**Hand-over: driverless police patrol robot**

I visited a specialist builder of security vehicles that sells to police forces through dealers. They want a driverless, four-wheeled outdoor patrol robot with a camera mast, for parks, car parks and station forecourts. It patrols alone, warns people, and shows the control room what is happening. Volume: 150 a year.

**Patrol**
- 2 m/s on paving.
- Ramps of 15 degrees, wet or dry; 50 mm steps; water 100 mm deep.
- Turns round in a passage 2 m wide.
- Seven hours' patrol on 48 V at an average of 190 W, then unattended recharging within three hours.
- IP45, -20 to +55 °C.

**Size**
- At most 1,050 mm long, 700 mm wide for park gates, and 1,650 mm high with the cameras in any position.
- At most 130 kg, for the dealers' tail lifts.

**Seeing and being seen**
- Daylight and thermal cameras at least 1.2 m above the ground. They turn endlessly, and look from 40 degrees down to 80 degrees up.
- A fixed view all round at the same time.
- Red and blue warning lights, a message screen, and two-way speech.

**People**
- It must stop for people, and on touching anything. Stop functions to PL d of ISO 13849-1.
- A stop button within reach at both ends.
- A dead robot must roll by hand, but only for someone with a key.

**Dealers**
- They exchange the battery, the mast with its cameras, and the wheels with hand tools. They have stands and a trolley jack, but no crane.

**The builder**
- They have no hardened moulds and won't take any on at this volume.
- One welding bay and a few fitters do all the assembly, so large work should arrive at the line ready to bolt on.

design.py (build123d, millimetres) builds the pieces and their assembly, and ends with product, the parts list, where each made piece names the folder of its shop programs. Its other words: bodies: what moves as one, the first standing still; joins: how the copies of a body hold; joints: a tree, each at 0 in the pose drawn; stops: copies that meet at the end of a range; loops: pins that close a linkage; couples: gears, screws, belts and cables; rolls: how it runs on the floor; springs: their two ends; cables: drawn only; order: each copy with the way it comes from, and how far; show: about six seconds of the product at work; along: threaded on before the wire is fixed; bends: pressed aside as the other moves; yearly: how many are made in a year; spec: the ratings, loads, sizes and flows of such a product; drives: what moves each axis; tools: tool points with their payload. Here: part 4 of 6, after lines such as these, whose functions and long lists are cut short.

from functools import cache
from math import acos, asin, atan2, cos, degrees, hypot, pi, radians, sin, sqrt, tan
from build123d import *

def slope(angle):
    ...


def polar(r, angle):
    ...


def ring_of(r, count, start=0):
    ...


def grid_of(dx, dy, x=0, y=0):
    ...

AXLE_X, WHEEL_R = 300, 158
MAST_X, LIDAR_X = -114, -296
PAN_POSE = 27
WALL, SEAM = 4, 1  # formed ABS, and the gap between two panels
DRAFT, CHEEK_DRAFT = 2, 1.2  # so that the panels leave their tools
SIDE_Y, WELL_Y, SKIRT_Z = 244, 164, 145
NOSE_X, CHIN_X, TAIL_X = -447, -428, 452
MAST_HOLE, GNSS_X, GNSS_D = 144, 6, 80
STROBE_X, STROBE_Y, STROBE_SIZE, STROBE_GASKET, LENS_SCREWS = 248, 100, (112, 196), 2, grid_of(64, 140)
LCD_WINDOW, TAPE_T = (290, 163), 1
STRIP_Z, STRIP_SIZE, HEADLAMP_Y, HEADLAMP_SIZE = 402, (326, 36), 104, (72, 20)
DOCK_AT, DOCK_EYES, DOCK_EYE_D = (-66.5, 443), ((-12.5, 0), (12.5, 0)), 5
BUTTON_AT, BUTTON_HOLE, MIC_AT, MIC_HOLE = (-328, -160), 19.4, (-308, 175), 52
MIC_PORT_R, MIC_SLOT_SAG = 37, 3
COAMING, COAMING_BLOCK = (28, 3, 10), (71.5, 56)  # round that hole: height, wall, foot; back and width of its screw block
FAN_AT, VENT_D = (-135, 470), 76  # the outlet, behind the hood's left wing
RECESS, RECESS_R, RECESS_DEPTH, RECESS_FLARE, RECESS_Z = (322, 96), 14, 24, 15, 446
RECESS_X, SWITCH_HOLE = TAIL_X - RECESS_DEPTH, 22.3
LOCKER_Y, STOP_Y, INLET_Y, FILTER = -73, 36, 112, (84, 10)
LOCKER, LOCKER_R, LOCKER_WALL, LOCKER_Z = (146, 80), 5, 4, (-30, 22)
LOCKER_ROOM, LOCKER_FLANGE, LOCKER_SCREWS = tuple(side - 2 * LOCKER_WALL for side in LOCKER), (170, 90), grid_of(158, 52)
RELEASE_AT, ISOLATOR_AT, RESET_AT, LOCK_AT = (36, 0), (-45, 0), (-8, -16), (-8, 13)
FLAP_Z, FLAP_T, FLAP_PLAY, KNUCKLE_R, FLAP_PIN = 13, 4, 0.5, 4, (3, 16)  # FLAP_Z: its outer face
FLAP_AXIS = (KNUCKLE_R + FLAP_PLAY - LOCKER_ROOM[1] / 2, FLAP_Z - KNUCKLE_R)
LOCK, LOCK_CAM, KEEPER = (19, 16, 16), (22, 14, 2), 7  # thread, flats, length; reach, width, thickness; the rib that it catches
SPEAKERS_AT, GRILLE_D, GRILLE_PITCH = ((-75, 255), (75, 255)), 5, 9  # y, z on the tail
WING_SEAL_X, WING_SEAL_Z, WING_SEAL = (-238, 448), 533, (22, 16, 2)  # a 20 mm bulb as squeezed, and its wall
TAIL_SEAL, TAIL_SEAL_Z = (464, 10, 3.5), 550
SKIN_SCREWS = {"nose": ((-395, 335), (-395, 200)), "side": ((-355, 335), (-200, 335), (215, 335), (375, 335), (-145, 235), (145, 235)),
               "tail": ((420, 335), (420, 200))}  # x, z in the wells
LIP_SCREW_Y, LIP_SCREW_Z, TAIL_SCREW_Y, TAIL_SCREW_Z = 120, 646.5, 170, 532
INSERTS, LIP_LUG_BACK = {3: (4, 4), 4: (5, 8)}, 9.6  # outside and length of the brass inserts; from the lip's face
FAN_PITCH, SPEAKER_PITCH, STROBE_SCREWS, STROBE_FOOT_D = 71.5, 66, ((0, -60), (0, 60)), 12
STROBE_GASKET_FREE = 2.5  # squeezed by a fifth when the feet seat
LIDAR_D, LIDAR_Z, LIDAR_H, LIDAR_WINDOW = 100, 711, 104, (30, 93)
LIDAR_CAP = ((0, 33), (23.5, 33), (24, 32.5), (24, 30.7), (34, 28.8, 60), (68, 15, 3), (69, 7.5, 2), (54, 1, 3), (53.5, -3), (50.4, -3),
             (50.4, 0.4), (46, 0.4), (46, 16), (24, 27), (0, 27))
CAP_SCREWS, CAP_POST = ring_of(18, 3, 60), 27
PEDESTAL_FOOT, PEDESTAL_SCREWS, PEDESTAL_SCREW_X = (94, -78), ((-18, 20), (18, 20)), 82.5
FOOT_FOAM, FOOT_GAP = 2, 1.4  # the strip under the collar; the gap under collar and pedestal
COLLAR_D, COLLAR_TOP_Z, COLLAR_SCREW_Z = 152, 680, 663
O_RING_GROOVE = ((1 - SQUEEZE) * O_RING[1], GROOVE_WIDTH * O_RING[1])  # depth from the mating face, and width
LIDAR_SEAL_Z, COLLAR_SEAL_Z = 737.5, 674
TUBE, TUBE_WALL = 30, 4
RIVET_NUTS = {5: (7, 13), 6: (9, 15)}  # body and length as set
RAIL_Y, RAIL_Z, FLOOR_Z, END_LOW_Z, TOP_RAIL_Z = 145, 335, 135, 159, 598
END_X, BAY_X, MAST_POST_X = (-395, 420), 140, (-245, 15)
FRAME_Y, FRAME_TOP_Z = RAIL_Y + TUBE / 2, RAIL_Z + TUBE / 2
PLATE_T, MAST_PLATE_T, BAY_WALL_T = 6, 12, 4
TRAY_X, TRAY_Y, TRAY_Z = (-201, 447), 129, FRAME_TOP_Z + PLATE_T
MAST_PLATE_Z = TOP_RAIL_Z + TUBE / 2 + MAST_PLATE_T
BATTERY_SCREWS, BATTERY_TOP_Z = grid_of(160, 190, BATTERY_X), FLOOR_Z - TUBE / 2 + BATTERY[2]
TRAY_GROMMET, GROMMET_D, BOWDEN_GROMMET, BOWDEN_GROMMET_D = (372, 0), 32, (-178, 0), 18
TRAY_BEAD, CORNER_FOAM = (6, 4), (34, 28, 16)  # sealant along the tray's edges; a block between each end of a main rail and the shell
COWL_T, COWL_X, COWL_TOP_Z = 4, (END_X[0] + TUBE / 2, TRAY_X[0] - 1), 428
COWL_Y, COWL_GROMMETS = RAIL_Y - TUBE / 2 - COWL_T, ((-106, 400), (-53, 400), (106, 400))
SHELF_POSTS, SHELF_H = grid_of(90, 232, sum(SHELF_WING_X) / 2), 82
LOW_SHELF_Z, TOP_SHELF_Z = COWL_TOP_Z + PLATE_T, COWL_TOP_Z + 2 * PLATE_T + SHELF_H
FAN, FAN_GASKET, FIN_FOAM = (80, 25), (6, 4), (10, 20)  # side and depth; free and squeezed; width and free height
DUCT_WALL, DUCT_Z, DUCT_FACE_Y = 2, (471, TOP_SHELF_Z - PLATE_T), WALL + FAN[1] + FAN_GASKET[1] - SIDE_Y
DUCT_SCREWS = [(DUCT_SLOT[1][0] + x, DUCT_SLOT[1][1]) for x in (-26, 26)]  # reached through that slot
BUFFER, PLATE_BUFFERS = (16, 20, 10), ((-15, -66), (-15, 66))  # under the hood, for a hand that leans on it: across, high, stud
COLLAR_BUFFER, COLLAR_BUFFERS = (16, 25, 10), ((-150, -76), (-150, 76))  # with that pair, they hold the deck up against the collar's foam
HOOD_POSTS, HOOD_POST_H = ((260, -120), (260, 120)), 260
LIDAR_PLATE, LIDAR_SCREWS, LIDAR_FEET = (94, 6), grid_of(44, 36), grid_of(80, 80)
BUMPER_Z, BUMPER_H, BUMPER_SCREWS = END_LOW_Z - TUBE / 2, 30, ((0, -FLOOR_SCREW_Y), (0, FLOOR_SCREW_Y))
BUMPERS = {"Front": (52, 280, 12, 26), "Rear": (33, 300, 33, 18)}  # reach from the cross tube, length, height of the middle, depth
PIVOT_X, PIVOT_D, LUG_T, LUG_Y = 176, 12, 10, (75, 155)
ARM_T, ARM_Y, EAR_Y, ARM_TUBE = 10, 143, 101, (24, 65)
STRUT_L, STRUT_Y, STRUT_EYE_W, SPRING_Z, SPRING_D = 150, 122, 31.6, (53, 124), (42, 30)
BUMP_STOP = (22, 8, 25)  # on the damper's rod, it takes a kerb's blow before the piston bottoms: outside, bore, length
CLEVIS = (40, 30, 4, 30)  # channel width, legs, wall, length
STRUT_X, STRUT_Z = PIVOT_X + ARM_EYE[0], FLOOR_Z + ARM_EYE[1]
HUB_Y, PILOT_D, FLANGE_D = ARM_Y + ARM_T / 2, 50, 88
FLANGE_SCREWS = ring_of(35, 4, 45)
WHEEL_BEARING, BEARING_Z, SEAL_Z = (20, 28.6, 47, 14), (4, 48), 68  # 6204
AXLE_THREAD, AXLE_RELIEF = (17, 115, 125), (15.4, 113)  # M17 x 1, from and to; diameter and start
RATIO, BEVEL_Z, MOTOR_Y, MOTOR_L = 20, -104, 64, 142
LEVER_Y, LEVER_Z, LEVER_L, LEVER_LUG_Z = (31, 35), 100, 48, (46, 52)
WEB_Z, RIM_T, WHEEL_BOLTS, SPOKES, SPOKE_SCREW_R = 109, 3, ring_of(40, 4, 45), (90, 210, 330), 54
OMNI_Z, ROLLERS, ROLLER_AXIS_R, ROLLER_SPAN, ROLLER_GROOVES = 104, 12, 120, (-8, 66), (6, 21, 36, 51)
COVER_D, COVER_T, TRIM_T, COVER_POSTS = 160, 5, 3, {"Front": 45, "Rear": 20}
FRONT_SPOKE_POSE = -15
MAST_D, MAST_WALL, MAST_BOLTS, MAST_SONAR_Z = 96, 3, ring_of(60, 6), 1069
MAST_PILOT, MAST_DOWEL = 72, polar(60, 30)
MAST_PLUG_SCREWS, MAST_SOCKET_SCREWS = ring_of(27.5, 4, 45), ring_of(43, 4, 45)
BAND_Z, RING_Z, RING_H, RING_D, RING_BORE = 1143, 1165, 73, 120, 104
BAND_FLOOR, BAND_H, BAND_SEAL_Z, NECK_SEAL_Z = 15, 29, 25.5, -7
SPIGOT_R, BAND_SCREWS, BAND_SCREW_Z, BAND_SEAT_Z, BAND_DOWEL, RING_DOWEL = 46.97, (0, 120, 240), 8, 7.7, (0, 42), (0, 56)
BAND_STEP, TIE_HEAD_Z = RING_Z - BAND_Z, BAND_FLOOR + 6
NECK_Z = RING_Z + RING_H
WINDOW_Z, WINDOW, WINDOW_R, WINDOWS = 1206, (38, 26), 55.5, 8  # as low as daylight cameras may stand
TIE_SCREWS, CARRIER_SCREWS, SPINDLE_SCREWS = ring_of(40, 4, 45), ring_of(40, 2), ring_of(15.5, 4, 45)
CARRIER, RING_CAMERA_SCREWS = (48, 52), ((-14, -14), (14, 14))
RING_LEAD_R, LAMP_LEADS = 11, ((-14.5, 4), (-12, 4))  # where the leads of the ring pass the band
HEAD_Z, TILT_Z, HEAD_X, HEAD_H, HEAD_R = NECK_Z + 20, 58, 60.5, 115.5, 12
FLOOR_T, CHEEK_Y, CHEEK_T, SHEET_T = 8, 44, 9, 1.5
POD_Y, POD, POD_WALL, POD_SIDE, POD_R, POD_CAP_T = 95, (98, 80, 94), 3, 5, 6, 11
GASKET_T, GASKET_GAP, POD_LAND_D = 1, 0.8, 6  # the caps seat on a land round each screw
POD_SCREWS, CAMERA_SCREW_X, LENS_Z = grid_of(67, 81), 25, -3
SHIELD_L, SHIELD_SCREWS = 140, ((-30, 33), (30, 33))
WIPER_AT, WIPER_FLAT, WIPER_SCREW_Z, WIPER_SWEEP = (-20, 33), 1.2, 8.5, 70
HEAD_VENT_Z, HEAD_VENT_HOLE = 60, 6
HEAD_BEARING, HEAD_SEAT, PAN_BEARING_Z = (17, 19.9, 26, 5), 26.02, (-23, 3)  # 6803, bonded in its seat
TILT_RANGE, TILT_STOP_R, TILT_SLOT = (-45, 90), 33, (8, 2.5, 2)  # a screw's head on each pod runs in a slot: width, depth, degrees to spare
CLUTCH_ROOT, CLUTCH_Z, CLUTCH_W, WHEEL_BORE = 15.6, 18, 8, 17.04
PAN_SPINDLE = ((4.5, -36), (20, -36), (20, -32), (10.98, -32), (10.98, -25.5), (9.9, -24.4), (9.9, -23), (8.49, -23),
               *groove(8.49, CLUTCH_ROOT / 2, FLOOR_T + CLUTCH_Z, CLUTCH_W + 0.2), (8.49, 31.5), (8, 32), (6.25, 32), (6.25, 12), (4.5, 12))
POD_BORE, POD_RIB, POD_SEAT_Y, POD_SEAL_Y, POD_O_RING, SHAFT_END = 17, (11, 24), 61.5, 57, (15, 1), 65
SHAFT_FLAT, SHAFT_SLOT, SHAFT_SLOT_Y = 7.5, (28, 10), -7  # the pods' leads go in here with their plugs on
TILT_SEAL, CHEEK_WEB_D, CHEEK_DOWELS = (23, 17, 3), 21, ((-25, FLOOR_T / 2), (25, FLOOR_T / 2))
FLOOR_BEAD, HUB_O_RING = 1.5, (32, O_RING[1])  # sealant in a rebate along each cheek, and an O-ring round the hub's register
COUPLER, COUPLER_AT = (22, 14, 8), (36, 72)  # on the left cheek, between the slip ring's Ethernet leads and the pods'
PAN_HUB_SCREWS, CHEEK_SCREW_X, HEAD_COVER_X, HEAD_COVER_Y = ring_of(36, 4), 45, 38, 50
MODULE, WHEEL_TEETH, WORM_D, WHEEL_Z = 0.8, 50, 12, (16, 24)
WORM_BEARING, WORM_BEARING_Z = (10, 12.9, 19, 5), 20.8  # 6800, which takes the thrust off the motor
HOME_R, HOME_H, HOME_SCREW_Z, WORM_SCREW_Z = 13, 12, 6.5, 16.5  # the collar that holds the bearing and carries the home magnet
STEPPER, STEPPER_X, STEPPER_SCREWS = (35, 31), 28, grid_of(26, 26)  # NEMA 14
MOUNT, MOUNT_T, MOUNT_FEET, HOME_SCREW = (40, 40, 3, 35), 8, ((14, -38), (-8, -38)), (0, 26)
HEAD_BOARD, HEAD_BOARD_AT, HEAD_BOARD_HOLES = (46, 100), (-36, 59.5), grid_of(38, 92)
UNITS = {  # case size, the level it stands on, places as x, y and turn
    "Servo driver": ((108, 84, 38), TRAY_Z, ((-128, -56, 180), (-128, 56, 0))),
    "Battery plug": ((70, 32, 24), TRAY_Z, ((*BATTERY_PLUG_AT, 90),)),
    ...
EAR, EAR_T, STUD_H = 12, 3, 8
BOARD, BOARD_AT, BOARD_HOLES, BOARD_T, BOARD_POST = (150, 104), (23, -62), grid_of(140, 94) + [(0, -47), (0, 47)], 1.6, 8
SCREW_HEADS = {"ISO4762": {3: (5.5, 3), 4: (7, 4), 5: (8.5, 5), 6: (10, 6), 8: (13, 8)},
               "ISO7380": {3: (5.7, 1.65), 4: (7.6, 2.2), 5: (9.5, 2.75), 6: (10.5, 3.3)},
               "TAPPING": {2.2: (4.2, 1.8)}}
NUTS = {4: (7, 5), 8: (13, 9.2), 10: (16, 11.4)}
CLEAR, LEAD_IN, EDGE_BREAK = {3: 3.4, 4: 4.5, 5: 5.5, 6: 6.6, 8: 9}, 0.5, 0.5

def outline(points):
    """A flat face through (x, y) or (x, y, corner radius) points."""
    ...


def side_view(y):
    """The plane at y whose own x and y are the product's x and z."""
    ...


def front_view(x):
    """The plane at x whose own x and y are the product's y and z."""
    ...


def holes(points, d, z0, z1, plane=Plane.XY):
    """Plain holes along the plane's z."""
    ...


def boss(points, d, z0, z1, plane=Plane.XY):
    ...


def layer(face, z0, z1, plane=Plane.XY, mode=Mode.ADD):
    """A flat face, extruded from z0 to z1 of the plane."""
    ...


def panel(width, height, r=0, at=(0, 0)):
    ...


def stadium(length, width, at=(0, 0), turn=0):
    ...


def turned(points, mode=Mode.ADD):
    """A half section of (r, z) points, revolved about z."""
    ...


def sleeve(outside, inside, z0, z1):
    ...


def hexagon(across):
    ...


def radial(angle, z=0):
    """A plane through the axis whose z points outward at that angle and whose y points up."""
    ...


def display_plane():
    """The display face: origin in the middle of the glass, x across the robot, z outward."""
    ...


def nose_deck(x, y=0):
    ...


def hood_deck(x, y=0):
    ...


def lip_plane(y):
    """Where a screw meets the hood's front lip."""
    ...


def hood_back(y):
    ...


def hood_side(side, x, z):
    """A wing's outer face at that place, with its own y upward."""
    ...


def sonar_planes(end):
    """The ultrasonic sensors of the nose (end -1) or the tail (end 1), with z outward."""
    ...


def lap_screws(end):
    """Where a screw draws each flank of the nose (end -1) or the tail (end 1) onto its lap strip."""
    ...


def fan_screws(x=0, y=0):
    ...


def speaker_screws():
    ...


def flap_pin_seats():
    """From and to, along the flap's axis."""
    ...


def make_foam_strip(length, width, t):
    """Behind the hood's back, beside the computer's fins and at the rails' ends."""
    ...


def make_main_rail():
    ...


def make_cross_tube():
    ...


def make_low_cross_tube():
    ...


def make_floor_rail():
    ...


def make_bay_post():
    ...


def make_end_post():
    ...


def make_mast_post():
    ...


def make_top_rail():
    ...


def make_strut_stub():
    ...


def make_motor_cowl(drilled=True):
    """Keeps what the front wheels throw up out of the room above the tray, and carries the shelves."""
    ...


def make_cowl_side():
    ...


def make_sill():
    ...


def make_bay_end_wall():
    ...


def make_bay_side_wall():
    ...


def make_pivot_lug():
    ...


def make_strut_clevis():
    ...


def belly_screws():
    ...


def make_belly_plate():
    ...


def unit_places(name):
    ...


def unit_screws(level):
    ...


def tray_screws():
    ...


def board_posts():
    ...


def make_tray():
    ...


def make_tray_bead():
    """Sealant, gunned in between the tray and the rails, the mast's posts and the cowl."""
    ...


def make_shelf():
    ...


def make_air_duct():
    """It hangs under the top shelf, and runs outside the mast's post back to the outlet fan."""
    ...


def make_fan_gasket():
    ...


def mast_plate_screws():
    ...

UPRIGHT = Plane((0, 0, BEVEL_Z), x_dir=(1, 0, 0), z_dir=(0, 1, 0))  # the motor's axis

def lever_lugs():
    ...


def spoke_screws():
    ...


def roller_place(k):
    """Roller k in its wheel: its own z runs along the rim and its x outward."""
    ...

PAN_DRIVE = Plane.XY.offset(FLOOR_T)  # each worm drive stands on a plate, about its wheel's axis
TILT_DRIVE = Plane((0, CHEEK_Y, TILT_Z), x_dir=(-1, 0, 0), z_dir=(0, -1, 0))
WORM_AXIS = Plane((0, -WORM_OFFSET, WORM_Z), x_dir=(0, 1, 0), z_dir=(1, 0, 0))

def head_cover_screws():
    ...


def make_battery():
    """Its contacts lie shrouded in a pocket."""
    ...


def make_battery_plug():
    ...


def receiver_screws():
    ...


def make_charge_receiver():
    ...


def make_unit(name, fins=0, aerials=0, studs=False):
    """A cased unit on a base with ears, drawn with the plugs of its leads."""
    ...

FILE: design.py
def make_strobe_gasket():
    top = STROBE_GASKET_FREE - STROBE_GASKET
    with BuildPart() as gasket:
        layer(panel(STROBE_SIZE[0] + 3, STROBE_SIZE[1] + 3, 19.5), -STROBE_GASKET, top)
        holes(STROBE_SCREWS, STROBE_FOOT_D + 0.5, -STROBE_GASKET, top)
        holes([(0, 0)], 12, -STROBE_GASKET, top)
    return gasket.part


def make_strobe_base():
    length, width = STROBE_SIZE
    with BuildPart() as base:
        with BuildSketch():
            RectangleRounded(length, width, 18)
        extrude(amount=18, taper=24)
        boss(STROBE_SCREWS, STROBE_FOOT_D, -STROBE_GASKET, 0)  # they seat on the hood, through the gasket
        holes(STROBE_SCREWS, 5, -STROBE_GASKET, 14)
        holes(LENS_SCREWS, 3, 9, 18)
    return base.part


def make_strobe_lens():
    length, width = STROBE_SIZE[0] - 22, STROBE_SIZE[1] - 30
    with BuildPart() as lens:
        with BuildSketch(Plane.XY.offset(18)):
            RectangleRounded(length, width, 12)
        extrude(amount=16, taper=8)
        fillet(lens.faces().sort_by(Axis.Z)[-1].edges(), 6)
        holes(LENS_SCREWS, 7, 31, 34)
        holes(LENS_SCREWS, CLEAR[3], 18, 31)
    return lens.part


def make_panel_switch(neck, head, depth):
    """A switch with a threaded neck; head is its half section outside the panel."""
    with BuildPart() as switch:
        turned(((0, -depth), (neck / 2, -depth), (neck / 2, 0), *head))
    return switch.part


def make_deck_button():
    return make_panel_switch(19, ((13, 0), (13, 3), (11, 5), (8.5, 5), (8.5, 4), (8, 4), (8, 6.5), (0, 7)), 34)


def make_reset_button():
    return make_panel_switch(19, ((11, 0), (11, 1.5), (9.5, 2.5), (8, 2.5), (8, 4), (0, 4)), 34)


def make_stop_button():
    return make_panel_switch(22, ((15, 0), (15, 6), (10, 8), (10, 13), (19, 13), (19, 18), (12, 22), (0, 23)), 46)


def make_isolator():
    return make_panel_switch(22, ((22, 0), (22, 5), (15, 7), (14, 20), (0, 20)), 46)


def make_microphone():
    with BuildPart() as microphone:
        turned(((0, -20), (MIC_HOLE / 2 - 0.8, -20), (MIC_HOLE / 2 - 0.8, 0), (MIC_PORT_R + 5, 0), (MIC_PORT_R + 5, 1.5), (0, 1.5)))
        with BuildSketch(Plane.XY.offset(0.4)):
            with BuildLine(mode=Mode.PRIVATE):
                slot = ThreePointArc(polar(MIC_PORT_R, -30), (MIC_PORT_R * cos(radians(30)) - MIC_SLOT_SAG, 0), polar(MIC_PORT_R, 30))
            with PolarLocations(0, 6):
                SlotArc(slot, 3.5)
            with PolarLocations(MIC_PORT_R, 6, 30):
                Circle(3.5)
        extrude(amount=2, dir=(0, 0, 1), mode=Mode.SUBTRACT)
    return microphone.part


def make_fan():
    side, depth = FAN
    with BuildPart() as fan:
        layer(panel(side, side, 4), -depth, 0)
        holes([(0, 0)], VENT_D, -depth, 0)
        boss([(0, 0)], 32, -depth, 0)
        for z in (-depth, -2):  # a finger guard on each face
            for k in range(4):
                layer(Rot(0, 0, 90 * k + 20) * panel(26, 3, 0, (27, 0)), z, z + 2)
            for d in (47, 62):
                sleeve(d + 2, d - 2, z, z + 2)
        for k in range(7):
            layer(Rot(0, 0, 40) * panel(20, 1.2), 14, 35, radial(360 * k / 7, -depth / 2))
        holes(fan_screws(), 4, -depth, 0)
    return fan.part


def make_fan_filter():
    side, depth = FILTER
    with BuildPart() as louvre:
        layer(panel(side, side, 4), 0, depth)
        for k in range(-3, 4):
            layer(outline([(9 * k + rise, z) for rise, z in ((0, 0), (6.5, 0), (0, depth), (-6.5, depth))]), -30, 30, Plane.YZ, Mode.SUBTRACT)
        holes(fan_screws(), CLEAR[4], 0, depth)
    return louvre.part


def make_speaker():
    with BuildPart() as speaker:
        layer(panel(78, 78, 5), -8, 0)
        turned(((0, -42), (24, -42), (24, -26), (36, -8), (0, -8)))
        turned(((0, 0), (33, 0), (10, -14), (0, -11)), Mode.SUBTRACT)
        holes(grid_of(SPEAKER_PITCH, SPEAKER_PITCH), 4, -8, 0)
    return speaker.part


def make_safety_edge(end):
    depth, height = BUMPERS[end][3], BUMPER_H
    with BuildPart() as edge:
        layer(outline([(0, -height / 2), (depth, -height / 2, 10), (depth, height / 2, 10), (0, height / 2)]), -BUMPERS[end][1] / 2,
              BUMPERS[end][1] / 2, Plane.XZ)
        fillet([rim for cap in edge.faces().filter_by(Axis.Y) for rim in cap.edges() if rim.center().X > 1], 6)
    return edge.part


def make_ring_camera():
    with BuildPart() as module:
        layer(panel(32, 32, 1), 0, 1.6)
        layer(panel(17, 17, 1), 1.6, 11)
        boss([(0, 0)], 14, 11, 26)
        holes(RING_CAMERA_SCREWS, 2.4, 0, 1.6)
    return module.part


def make_ring_lamp():
    with BuildPart() as lamp:
        layer(stadium(WINDOW[0] - 5.4, WINDOW[1] - 5.4, turn=90), -5, 0)
    return lamp.part


def make_grommet(t, hole=GROMMET_D):
    r = hole / 2
    with BuildPart() as grommet:
        turned(((r - 3, -2), (r, -2), (r + 1, -0.8), (r + 1, 0), (r, 0), (r, t), (r + 3, t), (r + 3, t + 2), (r - 3, t + 2)))
    return grommet.part


def make_mast_grommet():
    """It grips the leads that hang in the mast, and takes their weight off the slip ring and the cameras."""
    with BuildPart() as grommet:
        turned(((4.3, -10), (17.5, -10), (18.2, -9), (18.2, 0), (20, 0), (20, 2), (4.3, 2)))
        holes(ring_of(RING_LEAD_R, 4), 2.5, -10, 2)
        holes(LAMP_LEADS, 1.4, -10, 2)
    return grommet.part


def make_hood_buffer(across, height, stud):
    with BuildPart() as buffer:
        turned(((0, -stud), (3, -stud), (3, 0), (across / 2, 0), (across / 2, height, 2), (0, height)))
    return buffer.part


def make_pane(d, t):
    """Round windows and disc magnets."""
    with BuildPart() as pane:
        boss([(0, 0)], d, 0, t)
    return pane.part


# ================================================================ fasteners
def make_screw(standard, d, length):
    with BuildPart() as screw:
        tip = ((0, -length), (0.39 * d, -length), (d / 2, 0.12 * d - length))
        if standard == "ISO4026":
            turned((*tip, (d / 2, 0), (0, 0)))
            top = 0
        elif standard == "ISO4027":
            turned(((0, -length), (d / 8, -length), (d / 2, 3 * d / 8 - length), (d / 2, 0), (0, 0)))
            top = 0
        elif standard == "ISO10642":
            turned((*tip, (d / 2, -0.62 * d), (1.12 * d, 0), (0, 0)))
            top = 0
        else:
            across, top = SCREW_HEADS[standard][d]
            crown = ((across / 2, 0.9 * top), (0.45 * across, top)) if standard == "ISO4762" else ((across / 2, 0.15 * top),
                (0.42 * across, 0.55 * top), (0.24 * across, top))
            turned((*tip, (d / 2, 0), (across / 2, 0), *crown, (0, top)))
        layer(hexagon(d * (0.8 if standard == "ISO4762" else 0.5)), top - 0.4 * d, top, mode=Mode.SUBTRACT)
    return screw.part


def make_nut(d, across=None, height=None):
    across, height = (across, height) if across else NUTS[d]
    with BuildPart() as nut:
        layer(hexagon(across), 0, height * (0.75 if d in NUTS else 1))
        boss([(0, 0)], across * 0.93, 0, height)
        holes([(0, 0)], d, 0, height)
    return nut.part


def make_rivet_nut(d):
    """Countersunk, and drawn as set, with its bulge behind the tube's wall."""
    r, length, wall = RIVET_NUTS[d][0] / 2, RIVET_NUTS[d][1], TUBE_WALL
    with BuildPart() as nut:
        turned(((r - 0.6, 0), (r + 1.05, 0), (r, -1.05), (r, -wall), (r + 1.3, -wall), (r + 1.3, -wall - 1.2), (r, -wall - 1.2),
                (r, -length), (d / 2, -length), (d / 2, -wall - 2), (r - 0.6, -wall - 2)))
    return nut.part


def make_insert(d):
    with BuildPart() as insert:
        sleeve(INSERTS[d][0], d, -INSERTS[d][1], 0)
    return insert.part


def make_dowel(d, length):
    with BuildPart() as dowel:
        boss([(0, 0)], d, 0, length)
        chamfer(dowel.edges().filter_by(GeomType.CIRCLE), d / 10)
    return dowel.part


def make_standoff(d, length, stud):
    with BuildPart() as standoff:
        layer(hexagon({3: 5.5, 4: 7, 5: 8, 6: 10}[d]), 0, length)
        boss([(0, 0)], d, -stud, 0)
        holes([(0, 0)], d, length - min(length - 1.5, 12), length)
    return standoff.part


# ================================================================ where each copy stands
def at(origin, x=(1, 0, 0), z=(0, 0, 1)):
    return Plane(origin, x_dir=x, z_dir=z).location


def on(places, points=((0, 0),), z=0, flip=False):
    """A pattern of points at height z, on each of the places."""
    return [place * Pos(x, y, z) * Rot(180 * flip, 0, 0) for place in places for x, y in points]


def outward(x, side, y, z):
    """Facing out of a side of the robot, with its own y upward."""
    return at((x, side * y, z), (-side, 0, 0), (0, side, 0))


def ahead(x, y, z, way=-1):
    """Facing out of the nose or the tail, with its own y upward."""
    return at((x, y, z), (0, way, 0), (way, 0, 0))


SIDES, UP, FLOOR, QUARTER = (-1, 1), (0, 0, 1), [Location()], Rot(0, 0, 90)
CORNERS = [(way, side) for way in SIDES for side in SIDES]
CORNER_NAMES = ("front left", "front right", "rear left", "rear right")
HUBS = [outward(way * AXLE_X, side, HUB_Y, WHEEL_R) for way, side in CORNERS]
WHEELS = [hub * Rot(0, 0, FRONT_SPOKE_POSE * (k < 2)) for k, hub in enumerate(HUBS)]
STRUTS = [Pos(way * STRUT_X, side * STRUT_Y, STRUT_Z) for way, side in CORNERS]
MOTORS = [hub * UPRIGHT.offset(MOTOR_Y).location for hub in HUBS[:2]]
COVERS = [wheel * Pos(0, 0, WEB_Z + 2 * RIM_T + COVER_POSTS["Front" if k < 2 else "Rear"]) for k, wheel in enumerate(WHEELS)]
MAST, HEAD_BASE = Pos(MAST_X, 0, 0), Pos(MAST_X, 0, HEAD_Z)
HEAD = HEAD_BASE * Rot(0, 0, PAN_POSE)
DRIVES = [HEAD * PAN_DRIVE.location, HEAD * TILT_DRIVE.location]
WORM_WHEELS = [HEAD_BASE * PAN_DRIVE.location, DRIVES[1]]
MOUNTS = [drive * WORM_AXIS.location for drive in DRIVES]
WORMS = [mount * Rot(0, 0, pose * WHEEL_TEETH) for mount, pose in zip(MOUNTS, (PAN_POSE, 0))]
CHEEKS = [HEAD * at((0, side * CHEEK_Y, 0), (side, 0, 0), (0, -side, 0)) for side in SIDES]
PODS = [HEAD * Pos(0, side * POD_Y, TILT_Z) * Rot(0, 0, 180 * (side < 0)) for side in SIDES]
TILT_AXIS = HEAD * at((0, 0, TILT_Z), UP, (0, -1, 0))
POD_ENDS = [HEAD * ahead(way * POD[0] / 2, side * POD_Y, TILT_Z, way) for way, side in CORNERS]
POD_CAPS = on(POD_ENDS, z=GASKET_GAP)
WIPER_PLACE = POD_CAPS[1] * Pos(*WIPER_AT, POD_CAP_T - 5)
HEAD_BOARD_PLACE = CHEEKS[0] * Pos(-HEAD_BOARD_AT[0], HEAD_BOARD_AT[1], 6)
WINDOW_PLACES = [MAST * radial(360 * k / WINDOWS, WINDOW_Z).location for k in range(WINDOWS)]
STROBES = [hood_deck(STROBE_X, side * STROBE_Y).offset(STROBE_GASKET).location for side in SIDES]
CARRIERS = [Pos(x, 0, BUMPER_Z) * Rot(0, 0, turn) for x, turn in zip(END_X, (180, 0))]
LIDAR, FOOT = Pos(LIDAR_X, 0, 0), Pos(MAST_X, 0, MAST_PLATE_Z)
LOCKER_PLACE, STOP, INLET = (ahead(RECESS_X, y, RECESS_Z, 1) for y in (LOCKER_Y, STOP_Y, INLET_Y))
RELEASE, ISOLATOR, RESET = on([LOCKER_PLACE], (RELEASE_AT, ISOLATOR_AT, RESET_AT), LOCKER_Z[0])
LOCK_PLACE, FLAP_HINGE = LOCKER_PLACE * Pos(*LOCK_AT, FLAP_Z), LOCKER_PLACE * Pos(0, *FLAP_AXIS)
ADJUSTERS = [motor * Pos(*lug, LEVER_LUG_Z[0]) * Rot(180, 0, 0) for motor, lug in zip(MOTORS, lever_lugs())]
LAPS, ARCH_LAPS = ("Left cheek lap", "Right cheek lap", "Left tail lap", "Right tail lap"), ("Left arch lap", "Right arch lap")
LAP_PLACES = [plane.location for end in SIDES for plane in lap_screws(end)]
COAMING_BACK = nose_deck(LIDAR_X).location * front_view(0).location
COMPUTER = UNITS["Navigation computer"][0]
OUTLET, LEVELS = outward(FAN_AT[0], -1, SIDE_Y, FAN_AT[1]), (TRAY_Z, LOW_SHELF_Z, TOP_SHELF_Z, MAST_PLATE_Z)


def in_arms(y):
    return [at((way * PIVOT_X, side * y, FLOOR_Z), (way, 0, 0), (0, -way, 0)) for way, side in CORNERS]


def across(x, y, z, ends=1):
    """On a bolt through each corner: ends is 1 for what faces outward, -1 for what faces inward."""
    return [at((way * x, side * y, z), z=(0, ends * side, 0)) for way, side in CORNERS]


def well_screws(name):
    return [outward(x, side, WELL_Y + 20 * slope(CHEEK_DRAFT) * (name != "side"), z) for side in SIDES for x, z in SKIN_SCREWS[name]]


AT = {
    "Main rail": [at((END_X[0] - TUBE / 2, s * RAIL_Y, RAIL_Z), (0, s, 0), (1, 0, 0)) for s in SIDES],
    "Cross tube": [at((x, TUBE / 2 - RAIL_Y, RAIL_Z), UP, (0, 1, 0)) for x in (END_X[0], -BAY_X, BAY_X, END_X[1])],
    # the bay's two turn their spare holes inward, away from the welds of the pivot lugs
    "Low cross tube": [at((x, -way * FRAME_Y, z), (0, 0, -1), (0, way, 0))
                       for x, z, way in ((END_X[0], END_LOW_Z, 1), (-BAY_X, FLOOR_Z, -1), (BAY_X, FLOOR_Z, 1), (END_X[1], END_LOW_Z, 1))],
    "Floor rail": [at((TUBE / 2 - BAY_X, s * RAIL_Y, FLOOR_Z), UP, (1, 0, 0)) for s in SIDES],
    "Bay post": [at((way * BAY_X, s * RAIL_Y, RAIL_Z - TUBE / 2 if way == s else FLOOR_Z + TUBE / 2), (0, s, 0), (0, 0, -way * s))
                 for way, s in CORNERS],
    "End post": [at((END_X[way > 0], s * RAIL_Y, END_LOW_Z + TUBE / 2), (0, s, 0)) for way, s in CORNERS],
    "Mast post": [Pos(MAST_POST_X[way > 0], s * RAIL_Y, FRAME_TOP_Z) for way, s in CORNERS],
    "Top rail": [at((MAST_POST_X[0] - TUBE / 2, s * RAIL_Y, TOP_RAIL_Z), UP, (1, 0, 0)) for s in SIDES],
    "Strut stub": [at((way * STRUT_X, s * (RAIL_Y - TUBE / 2), RAIL_Z), UP, (0, -s, 0)) for way, s in CORNERS],
    "Motor cowl": FLOOR,
    "Cowl side": [side_view(s * (COWL_Y + COWL_T / 2)).location for s in SIDES],
    "Cowl grommet": on([front_view(COWL_X[1] - COWL_T).location], COWL_GROMMETS),
    "Sill": [at((0, s * FRAME_Y, FLOOR_Z + (TUBE - BAY_WALL_T) / 2), z=(0, 0, s)) for s in SIDES],
    "Bay end wall": [ahead(way * BAY_X, 0, (FLOOR_Z + RAIL_Z) / 2, way) for way in SIDES],
    "Bay side wall": [outward(0, s, RAIL_Y, (FLOOR_Z + RAIL_Z) / 2) for s in SIDES],
    "Rivet nut M5": ([outward(x, s, FRAME_Y, z) for s in SIDES for row in SKIN_SCREWS.values() for x, z in row]
                     + on(FLOOR, tray_screws(), FRAME_TOP_Z) + on(FLOOR, SHELF_POSTS, COWL_TOP_Z)
                     + [ahead(END_X[0] - TUBE / 2, y, z) for y, z in receiver_screws()]),
    "Rivet nut M6": on(FLOOR, belly_screws(), FLOOR_Z - TUBE / 2, True) + on(FLOOR, mast_plate_screws(), TOP_RAIL_Z + TUBE / 2)
    + on(CARRIERS, BUMPER_SCREWS, 0, True),
    "Pivot lug": [place for pair in zip(*map(in_arms, LUG_Y)) for place in pair],
    "Strut clevis": [at((way * STRUT_X, s * STRUT_Y, RAIL_Z - TUBE / 2), (0, 1, 0), (-1, 0, 0)) for way, s in CORNERS],
    "Belly plate": [Pos(0, 0, FLOOR_Z - TUBE / 2 - PLATE_T)],
    "Belly screw": on(FLOOR, belly_screws() + BATTERY_SCREWS, FLOOR_Z - TUBE / 2 - PLATE_T, True),
    "Battery": [Pos(0, 0, FLOOR_Z - TUBE / 2)],
    "Charge receiver": [Pos(END_X[0] - TUBE / 2, 0, 0)],
    "Receiver screw": [ahead(END_X[0] - TUBE / 2 - 3, y, z) for y, z in receiver_screws()],
    "Tray": [Pos(0, 0, FRAME_TOP_Z)],
    "Grommet": on(FLOOR, [TRAY_GROMMET], FRAME_TOP_Z),
    "Bowden grommet": on(FLOOR, [BOWDEN_GROMMET], FRAME_TOP_Z),
    "Tray bead": [Pos(0, 0, FRAME_TOP_Z)],
    "Corner foam": [ahead(END_X[way > 0] + way * TUBE / 2, s * (FRAME_Y - CORNER_FOAM[0] / 2), FRAME_TOP_Z - CORNER_FOAM[1] / 2, way)
                    for way, s in CORNERS],
    "Tray screw": on(FLOOR, tray_screws(), TRAY_Z),
    "Shelf post": on(FLOOR, SHELF_POSTS, LOW_SHELF_Z),
    "Shelf": [Pos(0, 0, z - PLATE_T) for z in (LOW_SHELF_Z, TOP_SHELF_Z)],
    "Shelf screw": on(FLOOR, SHELF_POSTS, TOP_SHELF_Z),
    "Air duct": FLOOR,
    "Duct screw, patch lock": on(FLOOR, DUCT_SCREWS, DUCT_Z[1] - EAR_T, True),
    "Fan gasket": [outward(FAN_AT[0], -1, -DUCT_FACE_Y, FAN_AT[1])],
    "Fin foam": on(unit_places("Navigation computer"), [(0, s * (COMPUTER[1] - FIN_FOAM[0]) / 2) for s in SIDES], SHELF_H, True),
    "Hood post": on(FLOOR, HOOD_POSTS, TRAY_Z),
    "Hood buffer": on(FLOOR, HOOD_POSTS, TRAY_Z + HOOD_POST_H) + on(FLOOR, PLATE_BUFFERS, MAST_PLATE_Z),
    "Collar buffer": on(FLOOR, COLLAR_BUFFERS, MAST_PLATE_Z),
    **{name: unit_places(name) for name in UNITS},
    "Unit screw, patch lock": [place for z in LEVELS for place in on(FLOOR, unit_screws(z), z + EAR_T)],
    "Chassis board": [Pos(*BOARD_AT, TRAY_Z + BOARD_POST)],
    "Board post": on(FLOOR, board_posts(), TRAY_Z),
    "Board screw": on(FLOOR, board_posts(), TRAY_Z + BOARD_POST + BOARD_T),
    "Mast plate": [Pos(0, 0, MAST_PLATE_Z - MAST_PLATE_T)],
    "Mast plate screw": on(FLOOR, mast_plate_screws(), MAST_PLATE_Z),
    "Front bumper carrier": CARRIERS[:1],
    "Rear bumper carrier": CARRIERS[1:],
    **{f"{end} bumper": [carrier * Pos(reach + 3, 0, middle)] for carrier, (end, (reach, _, middle, _)) in zip(CARRIERS, BUMPERS.items())},
    "Bumper screw": on(CARRIERS, BUMPER_SCREWS, -3, True),
    "Jack pad": on(CARRIERS, BUMPER_SCREWS, -3, True),

    "Arm plate": in_arms(ARM_Y),
    "Arm ear": in_arms(EAR_Y),
    "Arm tube": in_arms(sum(LUG_Y) / 2),
    "Pivot bush": [arm * Rot(turn, 0, 0) * Pos(0, 0, ARM_TUBE[1] / 2) for arm in in_arms(sum(LUG_Y) / 2) for turn in (0, 180)],
    "Pivot bolt": across(PIVOT_X, LUG_Y[1] + LUG_T / 2, FLOOR_Z),
    "Pivot nut": across(PIVOT_X, LUG_Y[0] - LUG_T / 2, FLOOR_Z, -1),
    "Damper body": STRUTS,
    "Damper rod": STRUTS,
    "Damper spring": on(STRUTS, z=SPRING_Z[0]),
    "Damper bump stop": on(STRUTS, z=SPRING_Z[1] - BUMP_STOP[2]),
    "Lower strut bolt": across(STRUT_X, HUB_Y, STRUT_Z),
    "Lower strut nut": across(STRUT_X, EAR_Y - ARM_T / 2, STRUT_Z, -1),
    "Upper strut bolt": across(STRUT_X, STRUT_Y + CLEVIS[0] / 2, STRUT_Z + STRUT_L),
    "Upper strut nut": across(STRUT_X, STRUT_Y - CLEVIS[0] / 2, STRUT_Z + STRUT_L, -1),
    "Bearing housing": HUBS,
    "Housing screw": on(HUBS, FLANGE_SCREWS, 8),
    **{f"Wheel bearing {ring} ring": [hub * Pos(0, 0, z) for hub in HUBS for z in BEARING_Z] for ring in ("outer", "inner")},
    "Bearing spacer": HUBS,
    "Bore circlip": on(HUBS, z=BEARING_Z[1] + WHEEL_BEARING[3]),
    "Axle seal": on(HUBS, z=SEAL_Z),
    "Drive axle": WHEELS[:2],
    "Rear axle": WHEELS[2:],
    "Axle circlip": on(WHEELS, z=BEARING_Z[0] - 1.2),
    "Drive key": WHEELS[:2],
    "Hub key": WHEELS,
    "Hub": WHEELS,
    "Axle lock nut": on(WHEELS, z=AXLE_THREAD[1]),
    "End cap": HUBS[2:],
    "Reducer case": HUBS[:2],
    "Reducer output": WHEELS[:2],
    "Reducer input": HUBS[:2],
    "Servo stator": MOTORS,
    "Servo rotor": MOTORS,
    "Brake lever": [motor * Pos(0, 0, LEVER_Z) * Rot(0, 180 * (side < 0), 0) for motor, side in zip(MOTORS, SIDES)],
    "Cable adjuster": ADJUSTERS,
    "Adjuster nut": ADJUSTERS,
    "Servo screw": on(MOTORS, FLANGE_SCREWS, 8),
    "Rim half": [wheel * Pos(0, 0, WEB_Z + RIM_T) * Rot(0, turn, 0) for wheel in WHEELS[:2] for turn in (180, 0)],
    "Tyre": on(HUBS[:2], z=WEB_Z + RIM_T),
    "Omni frame": WHEELS[2:],
    "Omni roller": [wheel * roller_place(k) for wheel in WHEELS[2:] for k in range(ROLLERS)],
    "Wheel bolt, thread lock": on(WHEELS, WHEEL_BOLTS, WEB_Z + 2 * RIM_T),
    "Front cover post": on(WHEELS[:2], spoke_screws(), WEB_Z + 2 * RIM_T),
    "Rear cover post": on(WHEELS[2:], spoke_screws(), WEB_Z + 2 * RIM_T),
    "Rim nut": on(WHEELS[:2], spoke_screws(), WEB_Z, True),
    "Wheel cover": COVERS,
    "Wheel trim": on(COVERS, z=COVER_T),
    "Centre cap": on(COVERS, z=COVER_T),
    "Spoke plate": [cover * Pos(0, 0, COVER_T) * Rot(0, 0, angle) for cover in COVERS for angle in SPOKES],
    "Cover screw": on(COVERS, spoke_screws(), COVER_T + TRIM_T),

    **{name: FLOOR for name in ("Hood", "Nose", "Left side panel", "Right side panel", "Rear panel")},
    "Panel screw, patch lock": well_screws("side") + well_screws("nose") + well_screws("tail"),
    **{name: FLOOR for lap in LAPS for name in (lap, f"{lap} foam")},
    **{lap: FLOOR for lap in ARCH_LAPS},
    "Lap insert": on(LAP_PLACES, z=-WALL),
    "Lap screw, patch lock": LAP_PLACES,
    "Lip lug": [Pos(0, s * LIP_SCREW_Y, 0) for s in SIDES],
    "Lip seal": FLOOR,
    "Lip insert": on([lip_plane(s * LIP_SCREW_Y).location for s in SIDES], z=-LIP_LUG_BACK, flip=True),
    "Lip screw": [lip_plane(s * LIP_SCREW_Y).offset(0.04).location for s in SIDES],
    "Tail boss": [Pos(0, s * TAIL_SCREW_Y, 0) for s in SIDES],
    "Tail insert": [hood_back(s * TAIL_SCREW_Y).offset(-WALL - 0.1).location for s in SIDES],
    "Tail seal": [ahead(TAIL_X, 0, TAIL_SEAL_Z, 1)],
    "Wing seal": on([hood_side(s, sum(WING_SEAL_X) / 2, WING_SEAL_Z).location for s in SIDES], z=-WALL, flip=True),
    "Tail screw": [hood_back(s * TAIL_SCREW_Y).location for s in SIDES],
    "Glass tape": [display_plane().location],
    "Display glass": [display_plane().offset(TAPE_T).location],
    "Display": [display_plane().offset(TAPE_T).location],
    "Lamp strip": [ahead(NOSE_X, 0, STRIP_Z)],
    "Headlamp": [ahead(NOSE_X, s * HEADLAMP_Y, STRIP_Z) for s in SIDES],
    "Ultrasonic sensor": [plane.location for end in SIDES for plane in sonar_planes(end)],
    "Dock sensor": [ahead(NOSE_X, *DOCK_AT)],
    "Deck button": [nose_deck(*BUTTON_AT).location],
    "Deck button nut": on([nose_deck(*BUTTON_AT).location], z=-WALL, flip=True),
    "Microphone": [nose_deck(*MIC_AT).location],
    "Emergency stop button": [STOP],
    "Isolator switch": [ISOLATOR],
    "Release body": [RELEASE],
    "Release handle": [RELEASE],
    "Release strap": [RELEASE],
    "Reset button": [RESET],
    "Switch nut": on([RELEASE, ISOLATOR], z=-PLATE_T, flip=True) + on([STOP], z=-WALL, flip=True),
    "Panel nut": on([RESET], z=-PLATE_T, flip=True) + on([LOCK_PLACE], z=-FLAP_T, flip=True),
    "Locker": [LOCKER_PLACE],
    "Locker plate": on([LOCKER_PLACE], z=LOCKER_Z[0]),
    "Locker screw, patch lock": on([LOCKER_PLACE], LOCKER_SCREWS),
    "Locker flap": [LOCKER_PLACE],
    "Flap pin": [FLAP_HINGE * Pos(floor, 0, 0) * Rot(0, 90 * side, 0) for side, (_, floor) in zip(SIDES, flap_pin_seats())],
    "Lock body": [LOCK_PLACE],
    "Lock plug": [LOCK_PLACE],
    "Lock cam": on([LOCK_PLACE], z=-LOCK[2] - 0.1),
    "Cam washer": on([LOCK_PLACE], z=-LOCK[2] - 0.1 - LOCK_CAM[2], flip=True),
    "Cam screw": on([LOCK_PLACE], z=-LOCK[2] - 0.9 - LOCK_CAM[2], flip=True),
    "Fan": on([OUTLET, INLET], z=-WALL),
    "Fan filter": [INLET],

    "Filter screw, patch lock": on([INLET], fan_screws(), FILTER[1]),
    "Speaker": [ahead(TAIL_X - WALL, *middle, 1) for middle in SPEAKERS_AT],
    "Vent screw, patch lock": on([OUTLET], fan_screws()) + [ahead(TAIL_X, y, z, 1) for y, z in speaker_screws()],
    "Antenna cover": [hood_deck(GNSS_X).location],
    "Strobe base": STROBES,
    "Red strobe lens": STROBES[:1],
    "Blue strobe lens": STROBES[1:],
    "Strobe gasket": STROBES,
    "Lens screw": on(STROBES, LENS_SCREWS, 31),
    "Strobe screw": on(STROBES, STROBE_SCREWS, -STROBE_GASKET - WALL, True),
    "Lidar post": on([LIDAR], LIDAR_FEET, MAST_PLATE_Z),
    "Lidar plate": on([LIDAR], z=LIDAR_Z - LIDAR_PLATE[1]),
    "Lidar plate screw": on([LIDAR], LIDAR_FEET, LIDAR_Z),
    **{f"Lidar {part}": on([LIDAR], z=LIDAR_Z) for part in ("base", "window", "lid", "rotor")},
    "Lidar screw": on([LIDAR], LIDAR_SCREWS, LIDAR_Z - LIDAR_PLATE[1], True),
    "Lidar pedestal": [LIDAR],
    "Pedestal foam": [nose_deck(LIDAR_X).location],
    "Coaming": [nose_deck(LIDAR_X).location],
    "Coaming insert": on([COAMING_BACK], PEDESTAL_SCREWS, COAMING_BLOCK[0]),
    "Pedestal screw": on([COAMING_BACK], PEDESTAL_SCREWS, PEDESTAL_SCREW_X),
    "Lidar seal": on([LIDAR], z=LIDAR_SEAL_Z),
    "Cap post": on([LIDAR], CAP_SCREWS, LIDAR_Z + LIDAR_H),
    "Lidar cap": on([LIDAR], z=LIDAR_Z + LIDAR_H),
    "Cap screw": on([LIDAR], CAP_SCREWS, LIDAR_Z + LIDAR_H + LIDAR_CAP[0][1]),

    "Mast socket": [FOOT],
    "Socket screw": on([FOOT], MAST_SOCKET_SCREWS, -MAST_PLATE_T - 3, True),
    "Mast plug": [FOOT],
    "Plug screw": on([FOOT], MAST_PLUG_SCREWS, -7, True),
    "Mast dowel": on([FOOT], [MAST_DOWEL], -6) + on([MAST], [BAND_DOWEL], BAND_Z + BAND_FLOOR - 7),
    "Mast flange": [FOOT],
    "Mast tube": on([FOOT], z=4),
    "Mast top": on([MAST], z=BAND_Z),
    "Mast bolt": on([FOOT], MAST_BOLTS, 12),
    "Mast collar": [MAST],
    "Collar seal": on([MAST], z=COLLAR_SEAL_Z),
    "Collar foam": [hood_deck(MAST_X).offset(FOOT_GAP - FOOT_FOAM).location],
    **{name: [MAST * radial(0, COLLAR_SCREW_Z).offset(MAST_D / 2 + 12).location] for name in ("Collar insert", "Mast collar screw")},
    "Mast ultrasonic sensor": [ahead(MAST_X - MAST_D / 2, 0, MAST_SONAR_Z) * QUARTER],
    "Ring band": on([MAST], z=BAND_Z),
    "Band set screw": [MAST * radial(a, BAND_Z + BAND_SCREW_Z).offset(SPIGOT_R + BAND_SCREW_Z - BAND_SEAT_Z + 13.75).location
                       for a in BAND_SCREWS],
    "Ring dowel": on([MAST], [RING_DOWEL], RING_Z - 6),
    "Ring seal": on([MAST], z=BAND_Z + BAND_SEAL_Z) + on([MAST], z=NECK_Z + NECK_SEAL_Z),
    "Mast grommet": on([MAST], z=BAND_Z + BAND_H),
    "Camera carrier": on([MAST], z=BAND_Z + BAND_H),
    "Carrier screw": on([MAST], CARRIER_SCREWS, BAND_Z + BAND_H + 3),
    "Ring camera": on(WINDOW_PLACES[::2], z=CARRIER[0] / 2),
    "Ring camera screw": on(WINDOW_PLACES[::2], RING_CAMERA_SCREWS, CARRIER[0] / 2 + 1.6),
    "Camera ring": on([MAST], z=RING_Z),
    "Ring window": on(WINDOW_PLACES, z=WINDOW_R),
    "Ring lamp": on(WINDOW_PLACES[1::2], z=WINDOW_R),
    "Tie screw": on([MAST], TIE_SCREWS, BAND_Z + TIE_HEAD_Z, True),
    "Neck": on([MAST], z=NECK_Z),
    "Pan seal": on([MAST], z=NECK_Z + 8),
    "Pan spindle": [HEAD_BASE],
    "Spindle screw": on([HEAD_BASE], SPINDLE_SCREWS, PAN_SPINDLE[0][1], True),
    "Slip ring case": [HEAD_BASE],
    "Slip ring rotor": [HEAD],
    "Pan hub": [HEAD],
    "Pan skirt": [HEAD],
    "Pan hub screw": on([HEAD], PAN_HUB_SCREWS, FLOOR_T),
    **{f"Head bearing {ring} ring": [HEAD * Pos(0, 0, z) for z in PAN_BEARING_Z] + on(CHEEKS, [(0, TILT_Z)], -HEAD_BEARING[3])
       for ring in ("outer", "inner")},
    "Tilt seal": on(CHEEKS, [(0, TILT_Z)], TILT_SEAL[2] - CHEEK_T, True),
    "Head floor": [HEAD],
    "Hub seal": on([HEAD], z=O_RING_GROOVE[0] / 2),
    "Floor bead": on([HEAD], [(0, s * (CHEEK_Y - FLOOR_BEAD / 2)) for s in SIDES], FLOOR_T - FLOOR_BEAD),
    "Cheek dowel": on([HEAD * radial(angle).location for angle in (270, 90)], CHEEK_DOWELS, CHEEK_Y - 6),
    "Left cheek": CHEEKS[:1],
    "Right cheek": CHEEKS[1:],
    "Cheek screw": on(CHEEKS, ((-CHEEK_SCREW_X, FLOOR_T / 2), (CHEEK_SCREW_X, FLOOR_T / 2)), -CHEEK_T, True),
    "Head seal": [HEAD],
    "Head cover": [HEAD],
    "Head vent": [HEAD * ahead(-HEAD_X - SHEET_T, 0, HEAD_VENT_Z)],
    "Lead coupler": on(CHEEKS[:1], [(-COUPLER_AT[0], COUPLER_AT[1])]),
    "Head cover screw, thread lock": on([HEAD], head_cover_screws(), HEAD_H + SHEET_T),
    "Worm wheel": WORM_WHEELS,
    "Clutch ring": on(WORM_WHEELS, z=CLUTCH_Z - CLUTCH_W / 2),
    "Home collar": WORM_WHEELS,
    "Collar set screw": [wheel * radial(270, HOME_SCREW_Z).offset(SHAFT_FLAT + 5).location for wheel in WORM_WHEELS],
    "Home magnet": [wheel * radial(90, HOME_SCREW_Z).offset(HOME_R - 2.2).location for wheel in WORM_WHEELS],
    "Home sensor": DRIVES,
    "Motor mount": DRIVES,
    "Mount screw": on(DRIVES, MOUNT_FEET, MOUNT[2]),
    "Sensor screw": on(DRIVES, [HOME_SCREW], 3),
    **{f"Worm bearing {ring} ring": on(MOUNTS, z=WORM_BEARING_Z) for ring in ("outer", "inner")},
    "Stepper stator": MOUNTS,
    "Stepper screw": on(MOUNTS, STEPPER_SCREWS, STEPPER_X - MOUNT_T, True),
    "Stepper rotor": WORMS,
    "Worm": WORMS,
    "Worm set screw": [worm * radial(180, WORM_SCREW_Z).offset(6).location for worm in WORMS],
    "Head board": [HEAD_BOARD_PLACE],
    "Head board post": on([HEAD_BOARD_PLACE], HEAD_BOARD_HOLES, -6),
    "Head board screw": on([HEAD_BOARD_PLACE], HEAD_BOARD_HOLES, BOARD_T),
    "Tilt shaft": [TILT_AXIS],
    "Shaft grommet": [TILT_AXIS],
    "Pod seal": [TILT_AXIS * Pos(0, 0, -side * POD_SEAL_Y) for side in SIDES],
    "Pod tube": PODS,
    "Tilt stop screw": [pod * outward(0, -1, POD[1] / 2, -TILT_STOP_R) for pod in PODS],
    "Pod set screw": [pod * ahead(end * 46.99, POD_SEAT_Y - POD_Y, 0, end) for pod in PODS for end in SIDES],
    "Pod gasket": POD_ENDS,
    "Thermal front": POD_CAPS[:1],
    "Zoom front": POD_CAPS[1:2],
    "Pod back": POD_CAPS[2:],
    "Pod screw": on(POD_CAPS, POD_SCREWS, POD_CAP_T),
    "Thermal window": on(POD_CAPS[:1], [(0, LENS_Z)], POD_CAP_T - 7),
    "Zoom window": on(POD_CAPS[1:2], [(0, LENS_Z)], POD_CAP_T - 2),
    "Thermal camera": [HEAD * Pos(0, -POD_Y, TILT_Z)],
    "Zoom camera": PODS[1:],
    "Camera washer": on(PODS, ((-CAMERA_SCREW_X, 0), (CAMERA_SCREW_X, 0)), -POD[2] / 2, True),
    "Camera screw": on(PODS, ((-CAMERA_SCREW_X, 0), (CAMERA_SCREW_X, 0)), -POD[2] / 2 - 0.5, True),
    **{f"Wiper {part}": [WIPER_PLACE] for part in ("drive", "shaft", "arm", "blade")},
    "Wiper set screw": [WIPER_PLACE * radial(90, WIPER_SCREW_Z).offset(WIPER_FLAT + 3).location],
    "Sunshield": PODS,
    "Shield screw, thread lock": [pod * outward(x, 1, POD[1] / 2 + SHEET_T, z) for pod in PODS for x, z in SHIELD_SCREWS],
}
# standard, thread and length; in metal, those without a patch or a lock nut go in with medium thread lock, which also seals them
SCREWS = {
    "Belly screw": ("ISO7380", 6, 20),
    "Receiver screw": ("ISO4762", 5, 16),
    "Tray screw": ("ISO4762", 5, 20),
    "Unit screw, patch lock": ("ISO7380", 4, 8),
    "Board screw": ("ISO4762", 3, 6),
    "Mast plate screw": ("ISO7380", 6, 25),
    "Bumper screw": ("ISO7380", 6, 16),
    "Lower strut bolt": ("ISO4762", 8, 65),
    "Upper strut bolt": ("ISO4762", 8, 55),
    "Housing screw": ("ISO4762", 6, 30),
    "Shelf screw": ("ISO4762", 5, 16),
    "Servo screw": ("ISO4762", 5, 16),
    "Wheel bolt, thread lock": ("ISO4762", 8, 16),
    "Cover screw": ("ISO10642", 4, 16),
    "Panel screw, patch lock": ("ISO7380", 5, 16),
    "Lip screw": ("ISO7380", 3, 10),
    "Tail screw": ("ISO7380", 4, 12),
    "Filter screw, patch lock": ("ISO7380", 4, 20),
    "Lens screw": ("ISO7380", 3, 20),
    "Pedestal screw": ("ISO10642", 4, 20),
    "Lap screw, patch lock": ("ISO7380", 4, 12),
    "Duct screw, patch lock": ("ISO7380", 4, 8),
    "Locker screw, patch lock": ("ISO7380", 4, 40),
    "Cam screw": ("ISO7380", 4, 8),
    "Cap screw": ("ISO10642", 4, 12),
    "Socket screw": ("ISO4762", 4, 10),
    "Plug screw": ("ISO4762", 3, 8),
    "Mast collar screw": ("ISO4026", 4, 12),
    "Pod set screw": ("ISO4027", 4, 40),
    "Vent screw, patch lock": ("ISO7380", 4, 12),
    "Lidar plate screw": ("ISO7380", 5, 16),
    "Lidar screw": ("ISO7380", 4, 12),
    "Mast bolt": ("ISO4762", 8, 25),
    "Band set screw": ("ISO4027", 6, 16),
    "Carrier screw": ("ISO4762", 3, 10),
    "Ring camera screw": ("TAPPING", 2.2, 9.5),
    "Tie screw": ("ISO4762", 4, 70),
    "Spindle screw": ("ISO4762", 3, 10),
    "Pan hub screw": ("ISO10642", 4, 12),
    "Cheek screw": ("ISO10642", 3, 16),
    "Head cover screw, thread lock": ("ISO7380", 3, 6),
    "Collar set screw": ("ISO4026", 4, 5),
    "Tilt stop screw": ("ISO4762", 4, 5),
    "Mount screw": ("ISO4762", 3, 8),
    "Sensor screw": ("ISO4762", 3, 8),
    "Stepper screw": ("ISO10642", 3, 12),
    "Worm set screw": ("ISO4026", 3, 4),
    "Head board screw": ("ISO4762", 3, 5),
    "Pod screw": ("ISO10642", 3, 20),
    "Camera screw": ("ISO7380", 3, 8),
    "Shield screw, thread lock": ("ISO7380", 3, 6),
    "Strobe screw": ("ISO7380", 5, 16),
    "Wiper set screw": ("ISO4026", 2, 3),
}
POSTS = {  # thread, length and stud
    "Shelf post": (5, SHELF_H, 20),
    "Cap post": (4, CAP_POST, 6),
    "Lidar post": (5, LIDAR_Z - LIDAR_PLATE[1] - MAST_PLATE_Z, 8),
    "Board post": (3, BOARD_POST, 6),
    "Head board post": (3, 6, 5),
    "Hood post": (6, HOOD_POST_H, 8),
    "Front cover post": (4, COVER_POSTS["Front"], 12),
    "Rear cover post": (4, COVER_POSTS["Rear"], 6),
}


def copies(name, piece=None):
    """The copies of a piece; screws and standoffs are built from their tables."""
    piece = piece or (make_screw(*SCREWS[name]) if name in SCREWS else make_standoff(*POSTS[name]))
    return [place * piece for place in AT[name]]


if __name__ == "__main__":
    assembly = Compound(children=[
        *copies("Main rail", make_main_rail()),  # Main rail
        *copies("Cross tube", make_cross_tube()),  # Cross tube
        *copies("Low cross tube", make_low_cross_tube()),  # Low cross tube
        *copies("Floor rail", make_floor_rail()),  # Floor rail
        *copies("Bay post", make_bay_post()),  # Bay post
        *copies("End post", make_end_post()),  # End post
        *copies("Mast post", make_mast_post()),  # Mast post
        *copies("Top rail", make_top_rail()),  # Top rail
        *copies("Strut stub", make_strut_stub()),  # Strut stub
        *copies("Motor cowl", make_motor_cowl()),  # Motor cowl
        *copies("Cowl side", make_cowl_side()),  # Cowl side
        *copies("Cowl grommet", make_grommet(COWL_T)),  # Cowl grommet
        *copies("Sill", make_sill()),  # Sill
        *copies("Bay end wall", make_bay_end_wall()),  # Bay end wall
        *copies("Bay side wall", make_bay_side_wall()),  # Bay side wall
        *copies("Rivet nut M5", make_rivet_nut(5)),  # Rivet nut M5
        *copies("Rivet nut M6", make_rivet_nut(6)),  # Rivet nut M6
        *copies("Pivot lug", make_pivot_lug()),  # Pivot lug
        *copies("Strut clevis", make_strut_clevis()),  # Strut clevis
        *copies("Belly plate", make_belly_plate()),  # Belly plate
        *copies("Belly screw"),  # Belly screw
        *copies("Battery", make_battery()),  # Battery
        *copies("Charge receiver", make_charge_receiver()),  # Charge receiver
        *copies("Receiver screw"),  # Receiver screw
        *copies("Tray", make_tray()),  # Tray
        *copies("Grommet", make_grommet(PLATE_T)),  # Grommet
        *copies("Bowden grommet", make_grommet(PLATE_T, BOWDEN_GROMMET_D)),  # Bowden grommet
        *copies("Tray bead", make_tray_bead()),  # Tray bead
        *copies("Corner foam", make_foam_strip(*CORNER_FOAM)),  # Corner foam
        *copies("Tray screw"),  # Tray screw
        *copies("Shelf post"),  # Shelf post
        *copies("Shelf", make_shelf()),  # Shelf
        *copies("Shelf screw"),  # Shelf screw
        *copies("Air duct", make_air_duct()),  # Air duct
        *copies("Duct screw, patch lock"),  # Duct screw, patch lock
        *copies("Fan gasket", make_fan_gasket()),  # Fan gasket
        *copies("Fin foam", make_foam_strip(COMPUTER[0], *FIN_FOAM)),  # Fin foam
        *copies("Hood post"),  # Hood post
        *copies("Hood buffer", make_hood_buffer(*BUFFER)),  # Hood buffer
        *copies("Collar buffer", make_hood_buffer(*COLLAR_BUFFER)),  # Collar buffer
        *copies("Servo driver", make_unit("Servo driver", fins=9)),  # Servo driver
        *copies("Battery plug", make_battery_plug()),  # Battery plug
        *copies("Precharger", make_unit("Precharger")),  # Precharger
        *copies("Fuse box", make_unit("Fuse box")),  # Fuse box
        *copies("Safety controller", make_unit("Safety controller")),  # Safety controller
